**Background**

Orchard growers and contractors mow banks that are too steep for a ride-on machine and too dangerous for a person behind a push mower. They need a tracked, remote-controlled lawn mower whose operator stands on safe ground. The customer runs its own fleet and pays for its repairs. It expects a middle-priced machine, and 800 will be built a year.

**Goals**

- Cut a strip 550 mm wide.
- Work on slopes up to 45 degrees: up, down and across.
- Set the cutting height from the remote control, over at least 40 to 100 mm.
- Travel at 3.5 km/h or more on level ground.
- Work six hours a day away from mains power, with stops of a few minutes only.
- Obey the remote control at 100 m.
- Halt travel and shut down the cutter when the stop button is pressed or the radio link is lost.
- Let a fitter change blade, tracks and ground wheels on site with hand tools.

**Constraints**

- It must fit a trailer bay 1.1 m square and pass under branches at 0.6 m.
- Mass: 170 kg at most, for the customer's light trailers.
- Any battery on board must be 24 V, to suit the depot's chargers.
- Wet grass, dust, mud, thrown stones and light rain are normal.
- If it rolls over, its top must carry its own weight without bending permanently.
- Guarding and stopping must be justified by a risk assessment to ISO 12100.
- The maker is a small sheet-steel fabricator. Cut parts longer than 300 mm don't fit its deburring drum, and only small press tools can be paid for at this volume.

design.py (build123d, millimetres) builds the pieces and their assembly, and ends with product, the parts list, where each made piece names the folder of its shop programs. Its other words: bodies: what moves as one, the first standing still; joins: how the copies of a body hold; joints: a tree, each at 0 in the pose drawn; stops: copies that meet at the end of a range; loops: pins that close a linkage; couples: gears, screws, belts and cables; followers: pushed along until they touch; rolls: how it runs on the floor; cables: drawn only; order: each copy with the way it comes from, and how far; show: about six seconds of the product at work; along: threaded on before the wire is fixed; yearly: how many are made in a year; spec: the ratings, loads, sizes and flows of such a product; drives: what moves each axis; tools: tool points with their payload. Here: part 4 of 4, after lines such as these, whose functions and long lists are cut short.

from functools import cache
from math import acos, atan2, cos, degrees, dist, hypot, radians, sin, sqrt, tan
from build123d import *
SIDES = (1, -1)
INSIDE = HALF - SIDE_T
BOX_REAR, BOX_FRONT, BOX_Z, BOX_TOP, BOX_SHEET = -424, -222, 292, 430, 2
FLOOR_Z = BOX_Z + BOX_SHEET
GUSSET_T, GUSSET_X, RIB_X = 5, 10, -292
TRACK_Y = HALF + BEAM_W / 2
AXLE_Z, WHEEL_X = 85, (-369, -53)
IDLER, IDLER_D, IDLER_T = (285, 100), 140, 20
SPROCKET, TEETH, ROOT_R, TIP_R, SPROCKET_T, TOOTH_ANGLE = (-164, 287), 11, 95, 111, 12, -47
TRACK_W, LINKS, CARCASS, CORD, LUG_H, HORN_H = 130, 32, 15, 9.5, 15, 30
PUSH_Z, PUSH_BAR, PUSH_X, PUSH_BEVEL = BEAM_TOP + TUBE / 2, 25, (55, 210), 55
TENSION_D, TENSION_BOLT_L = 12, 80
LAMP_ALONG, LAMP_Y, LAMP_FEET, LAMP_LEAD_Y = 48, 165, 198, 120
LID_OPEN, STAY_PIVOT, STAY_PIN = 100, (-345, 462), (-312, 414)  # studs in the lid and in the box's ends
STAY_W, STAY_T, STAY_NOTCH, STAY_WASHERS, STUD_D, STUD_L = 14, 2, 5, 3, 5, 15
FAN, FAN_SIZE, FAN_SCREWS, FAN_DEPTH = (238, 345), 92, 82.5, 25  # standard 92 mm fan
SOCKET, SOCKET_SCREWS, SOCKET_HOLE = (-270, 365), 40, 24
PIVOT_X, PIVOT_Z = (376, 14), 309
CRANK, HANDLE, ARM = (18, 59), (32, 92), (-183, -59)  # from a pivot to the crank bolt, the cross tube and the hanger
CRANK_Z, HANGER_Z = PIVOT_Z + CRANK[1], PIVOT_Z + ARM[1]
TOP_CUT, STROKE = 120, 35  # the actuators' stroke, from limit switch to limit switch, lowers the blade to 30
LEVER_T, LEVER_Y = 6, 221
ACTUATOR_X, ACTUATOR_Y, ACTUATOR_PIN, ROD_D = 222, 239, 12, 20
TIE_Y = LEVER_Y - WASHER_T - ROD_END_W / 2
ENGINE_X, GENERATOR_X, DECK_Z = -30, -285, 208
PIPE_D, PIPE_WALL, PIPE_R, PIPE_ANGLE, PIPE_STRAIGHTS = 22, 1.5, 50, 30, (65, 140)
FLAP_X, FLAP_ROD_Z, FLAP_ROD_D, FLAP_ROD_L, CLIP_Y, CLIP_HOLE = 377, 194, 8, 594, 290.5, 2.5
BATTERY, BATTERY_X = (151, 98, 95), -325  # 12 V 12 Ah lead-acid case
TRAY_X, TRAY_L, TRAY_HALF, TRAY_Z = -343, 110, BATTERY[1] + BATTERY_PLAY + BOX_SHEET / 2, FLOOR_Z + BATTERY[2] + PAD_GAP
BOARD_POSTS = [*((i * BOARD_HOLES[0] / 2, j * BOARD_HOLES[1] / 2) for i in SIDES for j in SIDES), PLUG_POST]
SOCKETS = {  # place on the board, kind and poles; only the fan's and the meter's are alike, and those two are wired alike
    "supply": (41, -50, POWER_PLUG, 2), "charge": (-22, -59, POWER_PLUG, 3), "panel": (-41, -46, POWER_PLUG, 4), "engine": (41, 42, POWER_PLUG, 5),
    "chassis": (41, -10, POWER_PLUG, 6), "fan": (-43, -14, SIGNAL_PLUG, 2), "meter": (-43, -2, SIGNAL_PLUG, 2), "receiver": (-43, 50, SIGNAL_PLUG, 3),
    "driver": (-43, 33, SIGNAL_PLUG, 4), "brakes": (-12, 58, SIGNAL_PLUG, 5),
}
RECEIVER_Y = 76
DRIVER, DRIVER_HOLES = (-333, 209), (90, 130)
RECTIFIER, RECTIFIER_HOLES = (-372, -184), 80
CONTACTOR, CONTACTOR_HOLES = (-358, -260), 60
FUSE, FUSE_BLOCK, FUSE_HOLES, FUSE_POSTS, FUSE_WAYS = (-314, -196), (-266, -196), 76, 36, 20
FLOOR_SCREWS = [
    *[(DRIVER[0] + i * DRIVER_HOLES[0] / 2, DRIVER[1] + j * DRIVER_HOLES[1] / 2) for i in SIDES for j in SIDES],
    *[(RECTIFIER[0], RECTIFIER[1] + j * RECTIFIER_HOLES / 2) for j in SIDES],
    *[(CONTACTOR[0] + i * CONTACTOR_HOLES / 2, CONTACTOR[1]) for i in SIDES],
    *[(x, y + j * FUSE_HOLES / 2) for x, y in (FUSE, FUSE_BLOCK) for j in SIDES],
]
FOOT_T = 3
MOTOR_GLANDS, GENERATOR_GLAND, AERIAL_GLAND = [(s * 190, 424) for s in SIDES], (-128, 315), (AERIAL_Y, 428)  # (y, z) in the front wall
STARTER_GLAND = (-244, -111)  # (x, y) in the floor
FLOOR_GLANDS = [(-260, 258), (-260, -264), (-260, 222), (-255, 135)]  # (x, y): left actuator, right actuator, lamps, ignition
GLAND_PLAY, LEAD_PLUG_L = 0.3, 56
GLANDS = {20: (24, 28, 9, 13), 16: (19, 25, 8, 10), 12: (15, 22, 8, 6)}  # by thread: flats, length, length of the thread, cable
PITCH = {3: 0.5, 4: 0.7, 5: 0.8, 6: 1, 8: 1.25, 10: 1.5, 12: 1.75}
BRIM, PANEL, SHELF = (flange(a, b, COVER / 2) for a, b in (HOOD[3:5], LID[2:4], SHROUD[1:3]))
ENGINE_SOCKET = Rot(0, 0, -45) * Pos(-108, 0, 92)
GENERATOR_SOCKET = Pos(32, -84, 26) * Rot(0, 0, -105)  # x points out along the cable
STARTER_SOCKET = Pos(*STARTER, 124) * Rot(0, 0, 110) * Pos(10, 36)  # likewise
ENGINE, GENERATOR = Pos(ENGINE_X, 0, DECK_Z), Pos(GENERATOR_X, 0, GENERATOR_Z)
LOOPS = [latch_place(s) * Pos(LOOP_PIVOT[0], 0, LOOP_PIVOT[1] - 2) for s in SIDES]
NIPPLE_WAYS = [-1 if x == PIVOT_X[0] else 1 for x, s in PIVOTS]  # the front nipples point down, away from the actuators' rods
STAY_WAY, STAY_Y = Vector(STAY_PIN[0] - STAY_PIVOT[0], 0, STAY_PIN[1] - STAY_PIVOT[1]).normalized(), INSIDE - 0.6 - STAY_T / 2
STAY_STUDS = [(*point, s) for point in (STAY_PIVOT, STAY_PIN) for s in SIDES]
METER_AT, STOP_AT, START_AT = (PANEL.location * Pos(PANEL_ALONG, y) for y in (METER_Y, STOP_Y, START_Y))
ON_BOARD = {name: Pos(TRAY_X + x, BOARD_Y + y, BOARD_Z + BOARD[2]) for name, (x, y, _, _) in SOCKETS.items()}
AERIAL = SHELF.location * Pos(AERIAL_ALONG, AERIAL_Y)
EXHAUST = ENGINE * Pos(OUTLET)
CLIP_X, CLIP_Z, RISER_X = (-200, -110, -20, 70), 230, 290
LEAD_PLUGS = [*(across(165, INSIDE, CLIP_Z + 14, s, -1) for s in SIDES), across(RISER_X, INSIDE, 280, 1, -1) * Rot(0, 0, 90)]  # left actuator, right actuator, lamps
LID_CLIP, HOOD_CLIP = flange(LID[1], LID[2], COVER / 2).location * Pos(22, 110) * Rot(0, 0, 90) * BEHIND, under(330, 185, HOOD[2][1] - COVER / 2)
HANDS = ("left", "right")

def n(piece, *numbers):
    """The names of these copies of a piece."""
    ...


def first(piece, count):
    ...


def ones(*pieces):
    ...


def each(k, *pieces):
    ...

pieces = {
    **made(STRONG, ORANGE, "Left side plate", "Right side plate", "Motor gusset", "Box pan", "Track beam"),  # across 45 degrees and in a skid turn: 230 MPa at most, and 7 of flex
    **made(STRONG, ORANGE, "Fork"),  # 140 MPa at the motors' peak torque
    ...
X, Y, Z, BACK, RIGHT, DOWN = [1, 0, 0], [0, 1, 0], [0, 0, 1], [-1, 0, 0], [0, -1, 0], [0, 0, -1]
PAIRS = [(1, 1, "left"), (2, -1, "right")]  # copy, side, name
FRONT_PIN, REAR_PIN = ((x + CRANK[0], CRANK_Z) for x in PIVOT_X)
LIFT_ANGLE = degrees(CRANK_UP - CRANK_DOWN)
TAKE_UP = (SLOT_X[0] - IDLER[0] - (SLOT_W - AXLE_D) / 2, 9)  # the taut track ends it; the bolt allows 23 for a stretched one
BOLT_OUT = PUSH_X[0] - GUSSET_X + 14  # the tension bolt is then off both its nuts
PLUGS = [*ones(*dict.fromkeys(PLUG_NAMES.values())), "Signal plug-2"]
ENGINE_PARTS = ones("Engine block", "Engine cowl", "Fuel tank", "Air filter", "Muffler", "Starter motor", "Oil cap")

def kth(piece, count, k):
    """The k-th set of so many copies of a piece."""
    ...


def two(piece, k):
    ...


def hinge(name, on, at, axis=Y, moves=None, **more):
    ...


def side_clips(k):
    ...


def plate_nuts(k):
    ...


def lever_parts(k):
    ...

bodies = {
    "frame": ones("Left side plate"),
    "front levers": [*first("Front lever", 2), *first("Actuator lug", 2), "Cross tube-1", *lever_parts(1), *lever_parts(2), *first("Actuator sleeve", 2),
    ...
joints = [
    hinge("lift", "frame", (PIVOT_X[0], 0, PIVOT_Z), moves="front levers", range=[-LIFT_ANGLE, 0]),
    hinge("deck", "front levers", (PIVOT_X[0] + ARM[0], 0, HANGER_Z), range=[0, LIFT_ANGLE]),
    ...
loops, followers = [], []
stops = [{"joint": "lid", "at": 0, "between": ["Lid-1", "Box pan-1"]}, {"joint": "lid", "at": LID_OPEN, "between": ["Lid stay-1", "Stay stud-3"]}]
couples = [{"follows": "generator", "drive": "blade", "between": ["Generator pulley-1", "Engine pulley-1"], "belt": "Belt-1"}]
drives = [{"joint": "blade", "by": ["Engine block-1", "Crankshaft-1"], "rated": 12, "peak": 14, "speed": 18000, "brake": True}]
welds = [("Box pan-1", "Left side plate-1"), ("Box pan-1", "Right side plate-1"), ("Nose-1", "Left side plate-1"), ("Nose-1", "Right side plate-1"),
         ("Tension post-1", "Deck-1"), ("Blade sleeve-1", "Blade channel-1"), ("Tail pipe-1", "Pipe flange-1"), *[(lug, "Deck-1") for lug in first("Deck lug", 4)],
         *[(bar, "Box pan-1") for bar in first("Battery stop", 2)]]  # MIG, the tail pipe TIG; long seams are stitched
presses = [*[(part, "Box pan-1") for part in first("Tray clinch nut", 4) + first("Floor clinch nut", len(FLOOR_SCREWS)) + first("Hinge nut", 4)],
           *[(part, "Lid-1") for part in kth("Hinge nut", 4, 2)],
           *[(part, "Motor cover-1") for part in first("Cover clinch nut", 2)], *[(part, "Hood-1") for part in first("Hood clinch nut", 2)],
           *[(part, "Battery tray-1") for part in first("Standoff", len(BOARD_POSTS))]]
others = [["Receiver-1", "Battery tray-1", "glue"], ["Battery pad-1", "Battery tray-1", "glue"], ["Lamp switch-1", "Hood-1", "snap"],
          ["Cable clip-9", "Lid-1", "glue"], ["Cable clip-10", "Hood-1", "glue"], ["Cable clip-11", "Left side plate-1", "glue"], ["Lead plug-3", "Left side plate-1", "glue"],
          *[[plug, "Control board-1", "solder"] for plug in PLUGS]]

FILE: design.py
for k, s, hand in PAIRS:
    plate, y = f"{hand.title()} side plate-1", s * TRACK_Y
    bodies |= {
        f"{hand} sprocket": each(k, "Sprocket", "Sprocket hub", "Drive shaft", "Drive key", "Sprocket washer", "Sprocket bolt"),
        f"{hand} rear wheel": [f"Wheel hub-{k}", *two("Wheel dish", k), *two("Bearing outer ring", k)],
        f"{hand} middle wheel": [f"Wheel hub-{k + 2}", *two("Wheel dish", k + 2), *two("Bearing outer ring", k + 2)],
        f"{hand} fork": [*each(k, "Fork", "Push bar", "Idler pin", "Idler clip", "Idler spacer"), *two("Bearing inner ring", k + 4), *two("Fork bush", k)],
        f"{hand} idler": [*each(k, "Idler hub", "Idler disc"), *two("Bearing outer ring", k + 4)],
        f"{hand} tension bolt": n("Tension bolt", k),
        f"{hand} rear lever": [*each(k, "Rear lever", "Rear crank bolt"), *lever_parts(k + 2)],
        f"{hand} tie rod": [f"Tie rod-{k}", *n("Rod end", k, k + 2), *n("Tie rod nut", k, k + 2)],
        f"{hand} actuator": n("Actuator", k),
        f"{hand} actuator rod": n("Actuator rod", k),
        f"{hand} latch loop": n("Latch loop", k),
        f"{hand} stay": n("Lid stay", k),
    }
    flap_name = ("front flap", "rear flap")[k - 1]
    bodies[flap_name] = [*each(k, "Flap", "Flap bar"), *kth("Flap sleeve", 3, k), *kth("Clamp strip", 3, k), *kth("Flap screw", 9, k)]
    joints += [
        hinge(f"{hand} sprocket", "frame", (SPROCKET[0], y, SPROCKET[1])),
        hinge(f"{hand} rear wheel", "frame", (WHEEL_X[0], y, AXLE_Z)),
        hinge(f"{hand} middle wheel", "frame", (WHEEL_X[1], y, AXLE_Z)),
        {"name": f"{hand} tension bolt", "type": "screw", "on": "frame", "moves": f"{hand} tension bolt", "at": [GUSSET_X, y, PUSH_Z], "axis": X, "pitch": PITCH[TENSION_D],
         "range": [360 * end / PITCH[TENSION_D] for end in (-BOLT_OUT, TAKE_UP[1])], "holds_by": each(k, "Tension lock nut", "Tension bolt"), "comes_out": True},
        {"name": f"{hand} fork", "type": "slide", "on": "frame", "moves": f"{hand} fork", "at": [PUSH_X[0], y, PUSH_Z], "axis": X, "range": list(TAKE_UP)},
        hinge(f"{hand} idler", f"{hand} fork", (IDLER[0], y, IDLER[1])),
        hinge(f"{hand} rear lever", "frame", (PIVOT_X[1], s * LEVER_Y, PIVOT_Z), range=[-LIFT_ANGLE, 0]),
        hinge(f"{hand} tie rod", "front levers", (FRONT_PIN[0], s * TIE_Y, CRANK_Z), range=[0, LIFT_ANGLE]),
        hinge(f"{hand} actuator", "frame", (ACTUATOR_X, s * ACTUATOR_Y, CRANK_Z), range=[-2, 2]),
        {"name": f"{hand} actuator rod", "type": "slide", "on": f"{hand} actuator", "moves": f"{hand} actuator rod", "at": [FRONT_PIN[0], s * ACTUATOR_Y, CRANK_Z], "axis": X,
         "range": [-STROKE, 0]},
        hinge(f"{hand} latch loop", "frame", LOOPS[k - 1].position, list(Plane(LOOPS[k - 1]).y_dir), slack=True),
        hinge(f"{hand} stay", "lid", (STAY_PIVOT[0], s * STAY_Y, STAY_PIVOT[1]), range=[0, 76]),
        hinge(flap_name, "deck", (ENGINE_X + s * FLAP_X, 0, FLAP_ROD_Z), slack=True),
    ]
    loops += [
        {"between": [f"{hand} rear lever", "deck"], "at": [PIVOT_X[1] + ARM[0], s * LEVER_Y, HANGER_Z], "axis": Y},
        {"between": [f"{hand} tie rod", f"{hand} rear lever"], "at": [REAR_PIN[0], s * TIE_Y, CRANK_Z], "axis": Y},
        {"between": [f"{hand} actuator rod", "front levers"], "at": [FRONT_PIN[0], s * ACTUATOR_Y, CRANK_Z], "axis": Y},
        {"between": [f"{hand} stay", "frame"], "type": "slot", "at": [STAY_PIN[0], s * STAY_Y, STAY_PIN[1]], "axis": Y, "along": list(STAY_WAY)},
    ]
    followers.append({"joint": f"{hand} fork", "between": each(k, "Push bar", "Tension bolt"), "pushed": True})
    stops.append({"joint": f"{hand} fork", "at": TAKE_UP[0], "between": each(k, "Idler pin", "Track beam")})
    couples += [{"follows": f"{hand} {wheel}", "drive": f"{hand} sprocket", "between": [rim, f"Sprocket-{k}"], "belt": f"Track-{k}"}
                for wheel, rim in (("rear wheel", f"Wheel dish-{2 * k}"), ("middle wheel", f"Wheel dish-{2 * k + 4}"), ("idler", f"Idler disc-{k}"))]
    drives += [  # 800 W at 3000 rpm is 2.55 N m; 30:1 at 88% gives 67 N m at 100 rpm, 4 km/h; a climb of 45 degrees asks 61
        {"joint": f"{hand} sprocket", "by": each(k, "Gear case", "Drive shaft"), "rated": 67, "peak": 100, "speed": 600, "brake": True},
        {"joint": f"{hand} actuator rod", "by": each(k, "Actuator", "Actuator rod"), "rated": 1500, "peak": 1500, "speed": 8, "brake": True},
    ]
    welds += [
        *[(part, plate) for part in each(k, "Track beam", "Front gusset", "Rear gusset", "Motor gusset", "Pivot post") + plate_nuts(k)],
        *[(part, f"Track beam-{k}") for part in each(k, "Front gusset", "Rear gusset", "Motor gusset", "Guide tube")],
        *[(part, f"Fork-{k}") for part in two("Fork bush", k)],
        each(k, "Tension nut", "Front gusset"), (f"Pivot lug-{k}", "Nose-1"), (f"Pivot lug-{k + 2}", f"Pivot post-{k}"),
        *[(part, f"Arch-{k}") for part in each(k, "Front post", "Rear post") + first("Cross bar", 2)],
        each(k, "Guard bracket", "Front post"), (f"Guard bracket-{k + 2}", f"Rear post-{k}"),
        *[(dish_copy, f"Wheel hub-{w}") for w in (k, k + 2) for dish_copy in two("Wheel dish", w)],
        each(k, "Idler disc", "Idler hub"), each(k, "Push bar", "Fork"), each(k, "Sprocket", "Sprocket hub"), *[(part, f"Flap bar-{k}") for part in kth("Flap sleeve", 3, k)],
        each(k, "Front lever", "Lever hub"), (f"Rear lever-{k}", f"Lever hub-{k + 2}"), (f"Front lever-{k}", "Cross tube-1"), (f"Actuator lug-{k}", "Cross tube-1"),
        *[(part, f"Actuator seat-{k}") for part in two("Seat cheek", k) + two("Seat nut", k) + each(k, "Rail nut", "Hood nut")],
    ]
    presses += [
        *[(part, f"Wheel hub-{w}") for w in (k, k + 2) for part in two("Bearing outer ring", w)],
        *[(part, f"Idler hub-{k}") for part in two("Bearing outer ring", k + 4)],
        *[(part, f"Lever hub-{w}") for w in (k, k + 2) for part in two("Pivot bush", w)],
        (f"Stay stud-{k}", "Lid-1"), (f"Stay stud-{k + 2}", plate),
    ]
    others += [[*each(k, "Battery cushion", "Battery stop"), "glue"], [f"Battery cushion-{k + 2}", "Battery tray-1", "glue"],
               [f"Grommet-{k}", "Hood-1", "snap"], [*each(k, "Lamp lens", "Lamp"), "glue"], *[[part, f"Flap rod-{k}", "snap"] for part in two("R-clip", k)],
               *[[part, plate, "glue"] for part in [*side_clips(k), f"Lead plug-{k}"]]]


# ---------------------------------------------------------------- order of assembly


def put(copies, way=None, travel=30, **more):
    return {"put": [copies] if isinstance(copies, str) else list(copies), **({"from": list(way), "travel": travel} if way else {}), **more}


def fed(copies, *moves):
    """A step that comes in round corners; the moves run from its place outward."""
    return put(copies, path=[list(move) for move in moves])


def group(name, *steps):
    return {"group": name, "steps": list(steps)}


def bearing(k, way):
    return put(each(k, "Bearing outer ring", "Bearing inner ring"), way, 20)


def lever_bushes(k, s):
    return [put(f"Pivot bush-{2 * k - 1}", (0, -s, 0)), put(f"Pivot bush-{2 * k}", (0, s, 0)), put(f"Grease nipple-{k}", (0, 0, NIPPLE_WAYS[k - 1]), 8)]


ON_BRIM, UNDER_BRIM, ON_PANEL, UNDER_PANEL = BRIM.z_dir, -BRIM.z_dir, PANEL.z_dir, -PANEL.z_dir
order = [put("Left side plate-1"), put("Stay stud-3", Y), put(plate_nuts(1), RIGHT), put("Box pan-1", RIGHT), put("Nose-1", RIGHT),
         group("right side", put("Right side plate-1"), put("Stay stud-4", RIGHT), put(plate_nuts(2), Y)), put("@right side", RIGHT, 60)]
for k, s, hand in PAIRS:  # the chassis is welded
    out, inward = (0, s, 0), (0, -s, 0)
    order += [put(f"Pivot post-{k}", inward), put(n("Pivot lug", k, k + 2), inward), put(f"Track beam-{k}", out),
              group(f"{hand} gusset", put(f"Front gusset-{k}"), put(f"Tension nut-{k}", X)), put(f"@{hand} gusset", Z), put(each(k, "Rear gusset", "Motor gusset", "Guide tube"), Z)]
order += [put(first("Battery stop", 2), Z), put(first("Tray clinch nut", 4) + first("Floor clinch nut", len(FLOOR_SCREWS)), DOWN, 10), put(first("Hinge nut", 4), X, 10),
          put([*first("Small gland", 4), "Gland-1"], DOWN), put([*first("Small gland nut", 4), "Gland nut-1"], Z, 15),
          put([*side_clips(1), "Cable clip-11", "Lead plug-1"], RIGHT), put([*side_clips(2), "Lead plug-2"], Y)]
for k, s, hand in PAIRS:  # undercarriage and track drive
    out, inward = (0, s, 0), (0, -s, 0)
    for w, name in ((k, f"{hand} rear wheel"), (k + 2, f"{hand} middle wheel")):
        order += [
            group(name, put(f"Wheel hub-{w}"), put(f"Wheel dish-{2 * w - 1}", out, 40), put(f"Wheel dish-{2 * w}", inward, 40), bearing(2 * w, inward),
                  put(f"Axle-{w}", out, 140), put(f"Wheel spacer-{w}", out, 120), bearing(2 * w - 1, out), put(f"Axle spacer-{2 * w - 1}", out), put(f"Axle spacer-{2 * w}", inward)),
            put(f"@{name}", DOWN, 120), put(f"Axle bolt-{2 * w - 1}", out), put(f"Axle bolt-{2 * w}", inward)]
    order += [
        group(f"{hand} fork", put(f"Fork-{k}"), put(f"Push bar-{k}", Z), put(f"Fork bush-{2 * k - 1}", out), put(f"Fork bush-{2 * k}", inward)), put(f"@{hand} fork", X, 320),
        group(f"{hand} idler", put(f"Idler hub-{k}"), put(f"Idler disc-{k}", out, 60), bearing(2 * k + 8, inward), put(f"Idler spacer-{k}", out, 70), bearing(2 * k + 7, out)),
        put(f"@{hand} idler", X, 150), put(f"Idler pin-{k}", out, 160), put(f"Idler clip-{k}", X),
        put(each(k, "Gear case", "Track motor", "Drive shaft"), inward, 100), put(kth("Motor bolt", 4, k), out),
        put(f"Drive key-{k}", (cos(radians(TOOTH_ANGLE)), 0, sin(radians(TOOTH_ANGLE))), 15),
    ]
order += [
    group("front levers", put("Cross tube-1"), *[step for k, s, hand in PAIRS for step in (
        put(f"Front lever-{k}", (0, s, 0), 50), put(f"Lever hub-{k}", (0, s, 0)), put(f"Actuator lug-{k}", (0, s, 0)))], *lever_bushes(1, 1), *lever_bushes(2, -1)),
    put("@front levers", path=[[-125, 0, 0], [0, 0, -420]]), fed("Lead plug-3", (0, -20, 0), (0, 0, -320)),
]
for k, s, hand in PAIRS:  # deck lift
    out, inward = (0, s, 0), (0, -s, 0)
    order += [
        group(f"{hand} rear lever", put(f"Lever hub-{k + 2}"), put(f"Rear lever-{k}", inward), *lever_bushes(k + 2, s)), put(f"@{hand} rear lever", DOWN, 380),
        put(n("Pivot pin", k, k + 2), out, 110), put(n("Pivot clip", k, k + 2), DOWN),
        group(f"{hand} seat", put(f"Actuator seat-{k}"), put(two("Seat cheek", k), Z), put(two("Seat nut", k), inward), put(each(k, "Rail nut", "Hood nut"), DOWN, 15)),
        fed(f"@{hand} seat", (0, -s * 42, 0), (0, 0, 150)), put(two("Seat bolt", k), out), put(f"Rail bolt-{k}", Z),
        group(f"{hand} actuator", put(each(k, "Actuator", "Actuator rod")), put(f"Actuator sleeve-{k}", out)),
        put(f"@{hand} actuator", (-1, 0, 0.6), 120, turn={"at": [FRONT_PIN[0], 0, CRANK_Z], "axis": Y, "angle": 25}),
        put(f"Actuator pin-{k}", inward, 40), put(f"Actuator clip-{k}", Z),
        put(f"Front crank bolt-{k}", out, 70), put(f"Rear crank bolt-{k}", out, 40), put(n("Crank washer", k, k + 2), inward),
        group(f"{hand} tie rod", put(f"Tie rod-{k}"), put(f"Tie rod nut-{k}", X), put(f"Tie rod nut-{k + 2}", BACK), put(each(k, "Rod end", "Rod end ball"), X),
              put(each(k + 2, "Rod end", "Rod end ball"), BACK)),
        put(f"@{hand} tie rod", inward, 40), put(n("Crank nut", k, k + 2), inward, 20),
    ]
for k, s, hand in PAIRS:  # the tracks follow, as they cover the rear pivot pins and seat bolts
    out = (0, s, 0)
    order += [
        # The endless track is laid round the wheels with the idler slid back and no sprocket on the shaft. The sprocket is then set between its horns
        # and slides on with it; here the two are steps of their own
        group(f"{hand} sprocket", put(f"Sprocket hub-{k}"), put(f"Sprocket-{k}", out)), put(f"@{hand} sprocket", out, 120), put(f"Track-{k}", in_place="wound"),
        put(f"Sprocket washer-{k}", out), put(f"Sprocket bolt-{k}", out),
        group(f"{hand} tension bolt", put(f"Tension bolt-{k}"), put(f"Tension lock nut-{k}", X, 70)), put(f"@{hand} tension bolt", BACK, 60),
    ]
order += [
    group("cutting deck", put("Deck-1"), put(first("Deck lug", 4) + ones("Tension post"), Z),
          *[step for k, way in ((1, X), (2, BACK)) for step in (
              group(f"flap {k}", put(f"Flap bar-{k}"), put(kth("Flap sleeve", 3, k), Z), put(f"Flap-{k}", way), put(kth("Clamp strip", 3, k), way), put(kth("Flap screw", 9, k), way)),
              put(f"@flap {k}", DOWN, 100), put(f"Flap rod-{k}", Y, 620), put(f"Flap washer-{2 * k - 1}", Y), put(f"Flap washer-{2 * k}", RIGHT),
              put(two("R-clip", k), [-v for v in way]))],
          put(ENGINE_PARTS + ones("Crankshaft"), Z, 80), put(first("Engine bolt", 3), DOWN),
          group("tail pipe", put("Tail pipe-1"), put("Pipe flange-1", BACK)), put("@tail pipe", X), put(first("Pipe screw", 2), X),
          put("Generator plate-1", Z), put(ones("Generator", "Generator shaft"), Z, 60), put(first("Generator bolt", 2), DOWN, 45), put(first("Generator nut", 2), Z),
          put("Draw washer-1", BACK), put("Draw lock nut-1", Z), put("Draw bolt-1", BACK, 85), put("Draw nut-1", X, 45),
          put(ones("Engine key", "Generator key"), X, 15), put(ones("Engine pulley", "Generator pulley"), DOWN, 70), put("Pulley washer-1", DOWN), put("Pulley bolt-1", DOWN),
          put("Belt-1", in_place="wound"),  # it is endless, and slips over the rims with the generator swung forward
          put("Belt shield-1", DOWN, 100), put(first("Shield bolt", 6), DOWN),
          *[fed(n("Shield nut", k, k + 2, k + 4), (0, 0, 23), (0, s * 200, 0)) for k, s, hand in PAIRS]),
    put("@cutting deck", DOWN, 520),
]
for k, s, hand in PAIRS:
    order += [put(n("Hanger bush", k, k + 2), (0, s, 0), 12), put(n("Hanger bolt", k, k + 2), (0, -s, 0), 35), put(n("Hanger nut", k, k + 2), (0, s, 0), 15)]
order += [  # electrics
    put([*first("Large gland", 3), "Small gland-5"], X, 10), put([*first("Large gland nut", 3), "Small gland nut-5"], BACK, 10),
    group("guard", put("Arch-1"), put(first("Cross bar", 2), RIGHT), put("Arch-2", RIGHT), put(first("Front post", 2) + first("Rear post", 2), DOWN),
          put(n("Guard bracket", 1, 2), BACK), put(n("Guard bracket", 3, 4), X)),
    group("motor cover", put("Motor cover-1"), put(first("Cover clinch nut", 2), X, 10), put("Aerial-1", SHELF.z_dir), put("Aerial nut-1", -SHELF.z_dir, 15)),
    put("@motor cover", Z, 200),
    put(first("Cover bolt", 2), Z), put(first("Cover screw", 2), BACK, 20),
    group("hood", put("Hood-1"), put(first("Hood clinch nut", 2), Z, 10), put("Cable clip-10", DOWN),
          put(first("Grommet", 2) + ones("Lamp switch"), ON_BRIM), *[put(each(k, "Lamp", "Lamp lens"), ON_BRIM) for k in (1, 2)],
          put(first("Lamp screw", 4), ON_BRIM), put(first("Lamp nut", 4), UNDER_BRIM, 20)),
    put("@hood", path=[[0, 0, 15], [25, 0, 0], [0, 0, 150]]), put(first("Hood bolt", 2), Z), put(first("Hood screw", 2), DOWN, 150),
    *[step for k, s, hand in PAIRS for step in (
        put(each(k, "Latch", "Latch loop"), (0, s, 0)), put(two("Latch screw", k), (0, s, 0)), put(two("Latch nut", k), (0, -s, 0), 15))],
    put("@guard", Z, 340),
    *[put(two("Guard bolt", k) + two("Guard bolt", k + 2), (0, s, 0)) for k, s, hand in PAIRS],
    put(first("Box leaf", 2) + first("Lid leaf", 2), BACK), put(first("Hinge screw", 4), BACK),
    put("Fan-1", X), put(ones("Fan guard", "Charging socket"), BACK), put(first("Fan screw", 4) + first("Socket screw", 2), BACK, 45),
    fed(first("Fan nut", 4) + first("Socket nut", 2), (35, 0, 0), (0, 0, 250)),
    put(ones("Motor driver", "Driver terminals"), Z, 200), put(ones("Rectifier", "Contactor", "Main fuse", "Fuse block"), Z, 200),
    put(first("Floor screw", len(FLOOR_SCREWS)), Z), put("Battery cushion-1", BACK), put("Battery cushion-2", X), put("Battery-1", Z, 200), put("Battery-2", Z, 200),
    group("tray", put("Battery tray-1"), put(first("Standoff", len(BOARD_POSTS)), DOWN, 15), put("Battery pad-1", DOWN), put("Receiver-1", Z),
          put("Battery cushion-3", RIGHT), put("Battery cushion-4", Y),
          group("board", put("Control board-1"), put(PLUGS, Z)), put("@board", Z), put(first("Board screw", len(BOARD_POSTS)), Z)),
    put("@tray", Z, 200), put(first("Tray screw", 4), Z),
    group("lid", put("Lid-1"), put("Stay stud-1", Y), put("Stay stud-2", RIGHT), put(ones("Battery meter", "Start button"), ON_PANEL, 45), put(ones("Stop switch", "Stop knob"), ON_PANEL, 45),
          put(ones("Meter ring", "Stop switch nut", "Start button nut"), UNDER_PANEL, 45),
          *[step for k, s, hand in PAIRS for step in (put(f"Keeper-{k}", (0, s, 0)), put(two("Keeper screw", k), (0, s, 0)), put(two("Keeper nut", k), (0, -s, 0), 15),
                                                       *[put(f"Stay washer-{k + 2 * j}", (0, -s, 0), 15) for j in range(STAY_WASHERS)])],
          put(n("Hinge nut", 5, 6, 7, 8), X, 15), put("Cable clip-9", DOWN)),
    *[fed(f"Lid stay-{k}", (0, -s * 13, 0), (0, 0, 250)) for k, s, hand in PAIRS],
    put("@lid", Z, 120, aside={f"Lid stay-{k}": [0, -s * 13, 0] for k, s, hand in PAIRS}), put(n("Hinge screw", 5, 6, 7, 8), BACK),
    *[fed(f"Stay nut-{k}", (0, -s * 11, 0), (BOX_FRONT - 33 - x, 0, BOX_TOP + 9 - z), (0, s * 180, 0)) for k, (x, z, s) in enumerate(STAY_STUDS, 1)],
    group("blade", put("Blade channel-1"), put("Blade sleeve-1", Z), put("Blade-1", DOWN), put(first("Blade bolt", 2), DOWN), put(first("Blade nut", 2), Z)),
    put("@blade", DOWN, 80), put("Blade washer-1", DOWN), put("Centre bolt-1", DOWN, 60),
]


# ---------------------------------------------------------------- wiring


def waypoint(body, point, way):
    return [body, [round(v, 1) for v in point], [round(v, 3) for v in way]]


def cable(d, colour, *corners, to=None, at_corner=0):
    """A cable along corners, each rounded to 3.3 diameters; from at_corner on it rides on the body named in to, and just before that it hangs loose."""
    points = [Vector(corner) for corner in corners]
    ways = [(b - a).normalized() for a, b in zip(points, points[1:])]
    through = [(0, points[0], ways[0])]
    for k, (before, after) in enumerate(zip(ways, ways[1:]), 1):
        reach = 3.3 * d * tan(radians(before.get_angle(after)) / 2)
        through += [(k, points[k] - before * reach, before), (k, points[k] + after * reach, after)]
    through.append((len(ways), points[-1], ways[-1]))
    return {"d": d, "finish": f"{colour} rubber", "through": [waypoint(to if to and k >= at_corner else "frame", point, way) for k, point, way in through]}


def rise(x, y, z, top):
    """The corners of a lead that leaves a terminal straight up."""
    return (x, y, z), (x, y, top)


def drop(x, y, z, top):
    return (x, y, top), (x, y, z)


def at(place, x=0, y=0, z=0):
    return tuple((place * Pos(x, y, z)).position)


def plug(name, top, pole=0):
    """pole: how many pitches left of the plug's middle the lead leaves it."""
    pitch, _, _, height = SOCKETS[name][2]
    return rise(*at(ON_BOARD[name], 0, pole * pitch, height), top)


def terminal(k):
    """The driver's terminals, counted from the right."""
    return DRIVER[0] + 44, DRIVER[1] + (k - 4.5) * 10.5, FLOOR_Z + FOOT_T + 26


def side_run(gland, s, z):
    """Down through a gland in the floor and forward through the clips on a side plate."""
    return (*gland, z), (gland[0] + 42, s * (INSIDE - 7), z), (CLIP_X[-1] + 22, s * (INSIDE - 7), z)


def plug_ends(k):
    """Where the lead from the box enters a lead plug, and where the load's own lead leaves it."""
    ends = [at(LEAD_PLUGS[k - 1], end * LEAD_PLUG_L / 2, 0, 7) for end in SIDES]
    return sorted(ends, key=lambda point: point[0] + point[2])


def lift_leads(k, s, hand, *inside):
    (x, y, z), out = plug_ends(k)
    entry = (ACTUATOR_X + 33, s * (ACTUATOR_Y + 7))
    return [cable(6, "black", *inside, *side_run(FLOOR_GLANDS[k - 1], s, CLIP_Z + 3.5), (x - 18, y, z), (x, y, z)),
            cable(6, "black", out, (entry[0], y, z), *rise(*entry, 305, CRANK_Z - 18), to=f"{hand} actuator", at_corner=3)]


def lid_lead(name, pole, d, top, lane, place, depth):
    """From a plug to the hinge line, through the clip in the lid, to the back of a panel unit."""
    return cable(d, "black", *plug(name, top, pole), (BOX_REAR + 12 + lane, 12 + lane, top), (BOX_REAR + 12 + lane, 52, top), at(LID_CLIP, -26, lane, 7), at(LID_CLIP, 22, lane, 7),
                 at(place, -42, 0, -depth - 20), at(place, 0, 0, -depth - 20), at(place, 0, 0, -depth), to="lid", at_corner=4)


def deck_lead(d, corners, loop, socket):
    """Along corners to the mouth of a gland, and on in a free loop to a socket on the deck."""
    lead, mouth, (out, pull, back) = cable(d, "black", *corners), Vector(corners[-1]), loop
    bow = Edge.make_bezier(mouth, mouth + (mouth - Vector(corners[-2])).normalized() * out, pull, at(socket, back), at(socket))
    lead["through"] += [waypoint("deck" if k > 1 else "frame", bow @ (k / 6), bow % (k / 6)) for k in range(1, 7)]
    return lead


# The free loops, 304 and 257 long: how far each runs out of its gland, the point that it bows toward, and how far it runs out of its socket
GENERATOR_LOOP, STARTER_LOOP = (111, (-140, -276, 180), 97), (62, (-155, -29, 180), 86)
POLE_X, POLE_Z, INNER_POLE, OUTER_POLE = BATTERY_X + BATTERY[0] / 2 - 14, FLOOR_Z + BATTERY[2] + 4, BATTERY[1] / 2 - 32, BATTERY[1] / 2 + 32
FUSE_IN, FUSE_OUT = ((FUSE[0], FUSE[1] + s * FUSE_POSTS / 2, FLOOR_Z + 30) for s in SIDES)
(CHARGE_FUSE, CHARGE_FUSED), (BOARD_FUSE, BOARD_FUSED), (STARTER_FUSE, STARTER_FUSED) = (
    [(FUSE_BLOCK[0] + way * FUSE_WAYS, FUSE_BLOCK[1] - s * FUSE_POSTS / 2, FLOOR_Z + 30) for s in SIDES] for way in (0, -1, 1))
CHARGE_MINUS, CHARGE_PLUS = ((RECTIFIER[0], RECTIFIER[1] + s * 18, FLOOR_Z + 42) for s in SIDES)
CONTACTOR_IN, CONTACTOR_OUT = ((CONTACTOR[0] + s * 12, CONTACTOR[1], FLOOR_Z + 66) for s in SIDES)
MOTOR_BOX_X = SPROCKET[0] - 20

# Rails
#   Battery 24 V (22 to 28.9 V), 80 A fuse: two 12 V 12 Ah in series. The generator floats them through the rectifier (27.6 V, 50 A) and a 60 A fuse; a charger fills them
#     through the socket and the board's fuse (29 V, 3 A).
#   Drive 24 V, 100 A contactor: the motor driver, 2 x 39 A rated and 2 x 58 A peak in the phases, and the starter behind a 40 A fuse. The driver draws 80 A at most, and slows
#     the mower as the rail sags: 45 degrees are climbed at 2 km/h on 38 A of the generator's 46. Above 28.9 V it slows a descent and then sets the brakes.
#   Control 24 V, 15 A fuse at the battery rail and 10 A on the board, behind the stop switch and the holding relay K7; 9 A with all its loads on.
#   Logic 5 V, 0.5 A, from the converter on the board: controller and receiver.
# Loads and inputs
#   Track motors: one channel of the driver each, by a 13 mm cable of 3 x 6 mm2 and nine signal cores for Hall sensors, thermistor and brake.
#   Contactor coil, both brake coils and the engine's fuel valve: relay K6, which the controller holds only while the radio link is good. The driver switches the brakes' minus.
#   Generator: 13 mm cable of 3 x 6 mm2. Starter, 40 A: 10 mm cable of 2 x 4 mm2. Both are fine-stranded and hang in free loops under the tank, the generator's outboard and the
#     starter's inboard; over the whole lift they bend on 3.5 diameters or more.
#   Lift actuators, 1.7 A each, with their own limit switches: relays K1 (up) and K2 (down), by a lead with a plug on each side plate.
#   Starter solenoid: relay K3. Ignition: earthed by relay K4 whenever that has no power. Both by the engine's lead, with a loop and a plug.
#   Flywheel brake's magnet, 4 A for half a second before the starter turns, then 1 A: on the fuel valve's cores. K6 feeds both through a second pole of K4, so that either
#     relay shuts off the fuel and sets the brake.
#   Lamps, 1.5 A: relay K5 and the rocker switch, by a lead with a plug on the left side plate, away from the exhaust.
#   Stop switch: in series with the control rail; without software it drops the contactor, sets the track brakes and the flywheel brake, earths the ignition and shuts off the fuel.
#   Start button: bridges K7, which then holds; nothing comes on when the stop switch is released. The controller lets K7 go after ten minutes without a link.
#   Receiver: input of the controller, with a coaxial lead to the aerial outside. Fan and meter: control rail. Driver: two speed signals from the controller.
# Battery leads are 10 mm2, the board's two 2.5 mm2. The others are sheathed cables with all their cores; where one ends, its tails to the single terminals aren't drawn
cables = [
    # battery rail and drive rail
    cable(6, "red", (POLE_X, -INNER_POLE, POLE_Z), (POLE_X, INNER_POLE, POLE_Z)),
    cable(6, "red", (POLE_X, -OUTER_POLE, POLE_Z), (POLE_X, -108, POLE_Z), *drop(*FUSE_IN, 362)),
    cable(6, "black", (POLE_X, OUTER_POLE, POLE_Z), (POLE_X, 108, POLE_Z), (-320, 150, 368), (-320, 200, 356), *drop(*terminal(6), 350)),
    cable(6, "red", *rise(*FUSE_OUT, 384), *drop(*CONTACTOR_IN, 384)),
    cable(6, "red", *rise(*FUSE_OUT, 356), *drop(*CHARGE_FUSE, 356)),
    cable(6, "red", *rise(*CHARGE_FUSED, 396), (-330, -200, 396), *drop(*CHARGE_PLUS, 380)),
    cable(6, "red", *rise(*CONTACTOR_OUT, 398), (-411, -150, 398), (-411, 130, 398), (-340, 235, 368), *drop(*terminal(8), 366)),
    cable(6, "black", *rise(*CHARGE_MINUS, 378), (-411, -125, 378), (-411, 125, 378), (-345, 205, 346), *drop(*terminal(6), 345)),
    cable(5, "red", *rise(*CONTACTOR_OUT, 408), (-300, -236, 408), *drop(*STARTER_FUSE, 372)),
    cable(5, "black", (BOX_REAR + 24, *SOCKET), (BOX_REAR + 43, *SOCKET), (-384, -240, 372), (-404, -222, 420), (-385, -130, 448), *plug("charge", 448)[::-1]),
    # motors, generator and engine
    cable(13, "black", *rise(terminal(3)[0], MOTOR_GLANDS[0][0], terminal(3)[2], MOTOR_GLANDS[0][1]), (MOTOR_BOX_X, *MOTOR_GLANDS[0])),
    cable(13, "black", *rise(*terminal(0), MOTOR_GLANDS[1][1]), (-279, 70, MOTOR_GLANDS[1][1]), (-279, *MOTOR_GLANDS[1]), (MOTOR_BOX_X, *MOTOR_GLANDS[1])),
    deck_lead(13, [(RECTIFIER[0] + 36, RECTIFIER[1] + 29, GENERATOR_GLAND[1]), (-305, *GENERATOR_GLAND), (BOX_FRONT + GLANDS[20][1], *GENERATOR_GLAND)],
              GENERATOR_LOOP, GENERATOR * GENERATOR_SOCKET),
    deck_lead(10, [*rise(*STARTER_FUSED, 362), *drop(*STARTER_GLAND, BOX_Z - GLANDS[16][1], 362)], STARTER_LOOP, ENGINE * STARTER_SOCKET),
    cable(6, "black", *plug("engine", 452), *drop(*FLOOR_GLANDS[3], 248, 452), (-200, 190, 250), (-125, 180, 266), at(ENGINE * ENGINE_SOCKET, -32), at(ENGINE * ENGINE_SOCKET),
          to="deck", at_corner=6),
    # lift and lamps
    *lift_leads(*PAIRS[0], *plug("chassis", 458, 2), (-324, 50, 458), (-324, 150, 412), (-315, 245, 400), (*FLOOR_GLANDS[0], 385)),
    *lift_leads(*PAIRS[1], *plug("chassis", 454), (-276, -50, 454), (-276, -150, 454), (*FLOOR_GLANDS[1], 440)),
    cable(6, "black", *plug("chassis", 468, -2), (-336, -30, 468), (-336, 60, 460), (-336, 150, 400), (-310, 222, 385), (*FLOOR_GLANDS[2], 370), *side_run(FLOOR_GLANDS[2], 1, CLIP_Z - 3.5),
          (RISER_X, INSIDE - 7, CLIP_Z - 3.5), plug_ends(3)[0]),
    cable(4, "black", plug_ends(3)[1], (RISER_X, INSIDE - 7, 321.5), *rise(RISER_X, at(HOOD_CLIP)[1], 321.5, at(HOOD_CLIP, z=7)[2]), at(HOOD_CLIP, 26, 0, 7),
          at(BRIM.location, 16, 40, -14), at(BRIM.location, 22, 0, -14), at(BRIM.location, LAMP_ALONG - 2.4, 0, -14)),
    *[cable(4, "black", *(at(BRIM.location, LAMP_ALONG, s * y, z) for y, z in ((3.9, -15), (40, -23), (LAMP_LEAD_Y, -23), (LAMP_LEAD_Y, 11)))) for s in SIDES],
    # control rail and signals
    cable(3.5, "red", *rise(*FUSE_OUT, 342), *drop(*BOARD_FUSE, 342)),
    cable(3.5, "red", *plug("supply", 444, -0.5), (-300, -150, 430), *drop(*BOARD_FUSED, 380)),
    cable(3.5, "black", *plug("supply", 442, 0.5), (-335, -100, 442), (-348, -166, 400), *drop(*CHARGE_MINUS, 360)),
    cable(4, "black", *plug("brakes", 432, -1), (-346, -20, 432), (-346, -110, 432), (-358, -200, 418), *drop(CONTACTOR[0], CONTACTOR[1] + 14, FLOOR_Z + 56, 395)),
    cable(4, "black", *plug("brakes", 432, 1), (-348, 125, 420), (-330, 226, 380), *drop(*terminal(7), 376)),
    cable(3, "black", *plug("fan", 427), (-402, -10, 423), (-402, 150, 412), *drop(BOX_REAR + 18, FAN[0] - 30, FAN[1] + FAN_SIZE / 2, 408)),
    cable(3, "grey", *plug("receiver", 427), *drop(TRAY_X + 12, RECEIVER_Y - 8, TRAY_Z + BOX_SHEET + 15, 427)),
    cable(4, "grey", *plug("driver", 435), (-374, 50, 435), (-378, 130, 420), (-335, 256, 385), *drop(*terminal(9), 382)),
    cable(3, "grey", *rise(TRAY_X - 18, RECEIVER_Y + 6, TRAY_Z + BOX_SHEET + 19, 436), (-262, 60, 438), (-250, -200, 440), (-250, *AERIAL_GLAND), (at(AERIAL)[0], *AERIAL_GLAND),
          at(AERIAL, z=-12)),
    lid_lead("panel", -1, 5, 458, 0, STOP_AT, 38), lid_lead("meter", 0, 4, 448, -6, METER_AT, 32), lid_lead("panel", 1, 4, 452, 6, START_AT, 22),
]

PIPE_MOUTH = Pos(PIPE_STRAIGHTS[0], 0, -PIPE_R) * Rot(0, PIPE_ANGLE, 0) * Pos(PIPE_STRAIGHTS[1], 0, PIPE_R)
RUN = 600
RUN_TURN = degrees(RUN / (ROOT_R + CORD))

product = {
    "name": "Tracked radio-controlled slope mower",
    "yearly": 800,
    "pieces": pieces,
    "bodies": bodies,
    "joins": [[*pair, "weld"] for pair in welds] + [[*pair, "press"] for pair in presses] + others,
    "joints": joints,
    "loops": loops,
    "stops": stops,
    "couples": couples,
    "followers": followers,
    "drives": drives,
    "tools": [{"on": "Blade-1", "at": [ENGINE_X, 0, TOP_CUT], "payload_kg": 0}],
    "rolls": {"along": X, "wheels": []},
    "cables": cables,
    "order": order,
    "show": [
        {"move": {"left actuator rod": -STROKE, "blade": 900}, "seconds": 1.5},
        {"move": {"roll": RUN, "left sprocket": RUN_TURN, "right sprocket": RUN_TURN, "blade": 2340}, "seconds": 2, "steady": True},
        {"move": {"roll": 0, "left sprocket": 0, "right sprocket": 0, "blade": 3420}, "seconds": 1.5, "steady": True},
        {"move": {"left actuator rod": 0, "blade": 4320}, "seconds": 1.5},
    ],
    "spec": {
        "size": [900, 880, 500], "grams": 136000, "volts": 24,
        "work": [{"drive": "left actuator rod", "by": "motor", "out": "lift", "travel": LIFT_ANGLE, "newtons": 36500, "rated": 1500}],  # half of the deck's weight on its arms
        "flows": [{"of": "exhaust gas", "bar": 0.05, "in": list(at(EXHAUST, 5)), "out": list(at(EXHAUST * PIPE_MOUTH, -5)), "bore": PIPE_D - 2 * PIPE_WALL - 1}],
        "loads": [*({"joint": f"{hand} sprocket", "newton_metres": 100} for hand in HANDS),
                  {"on": "Idler disc-1", "newtons": 2000, "way": BACK},  # both runs of the track at that torque
                  {"on": "Track beam-1", "newtons": 1250, "way": [0, -1, 1], "at": [WHEEL_X[1], TRACK_Y, 0]}],  # the downhill track across a slope of 45 degrees
    },
}
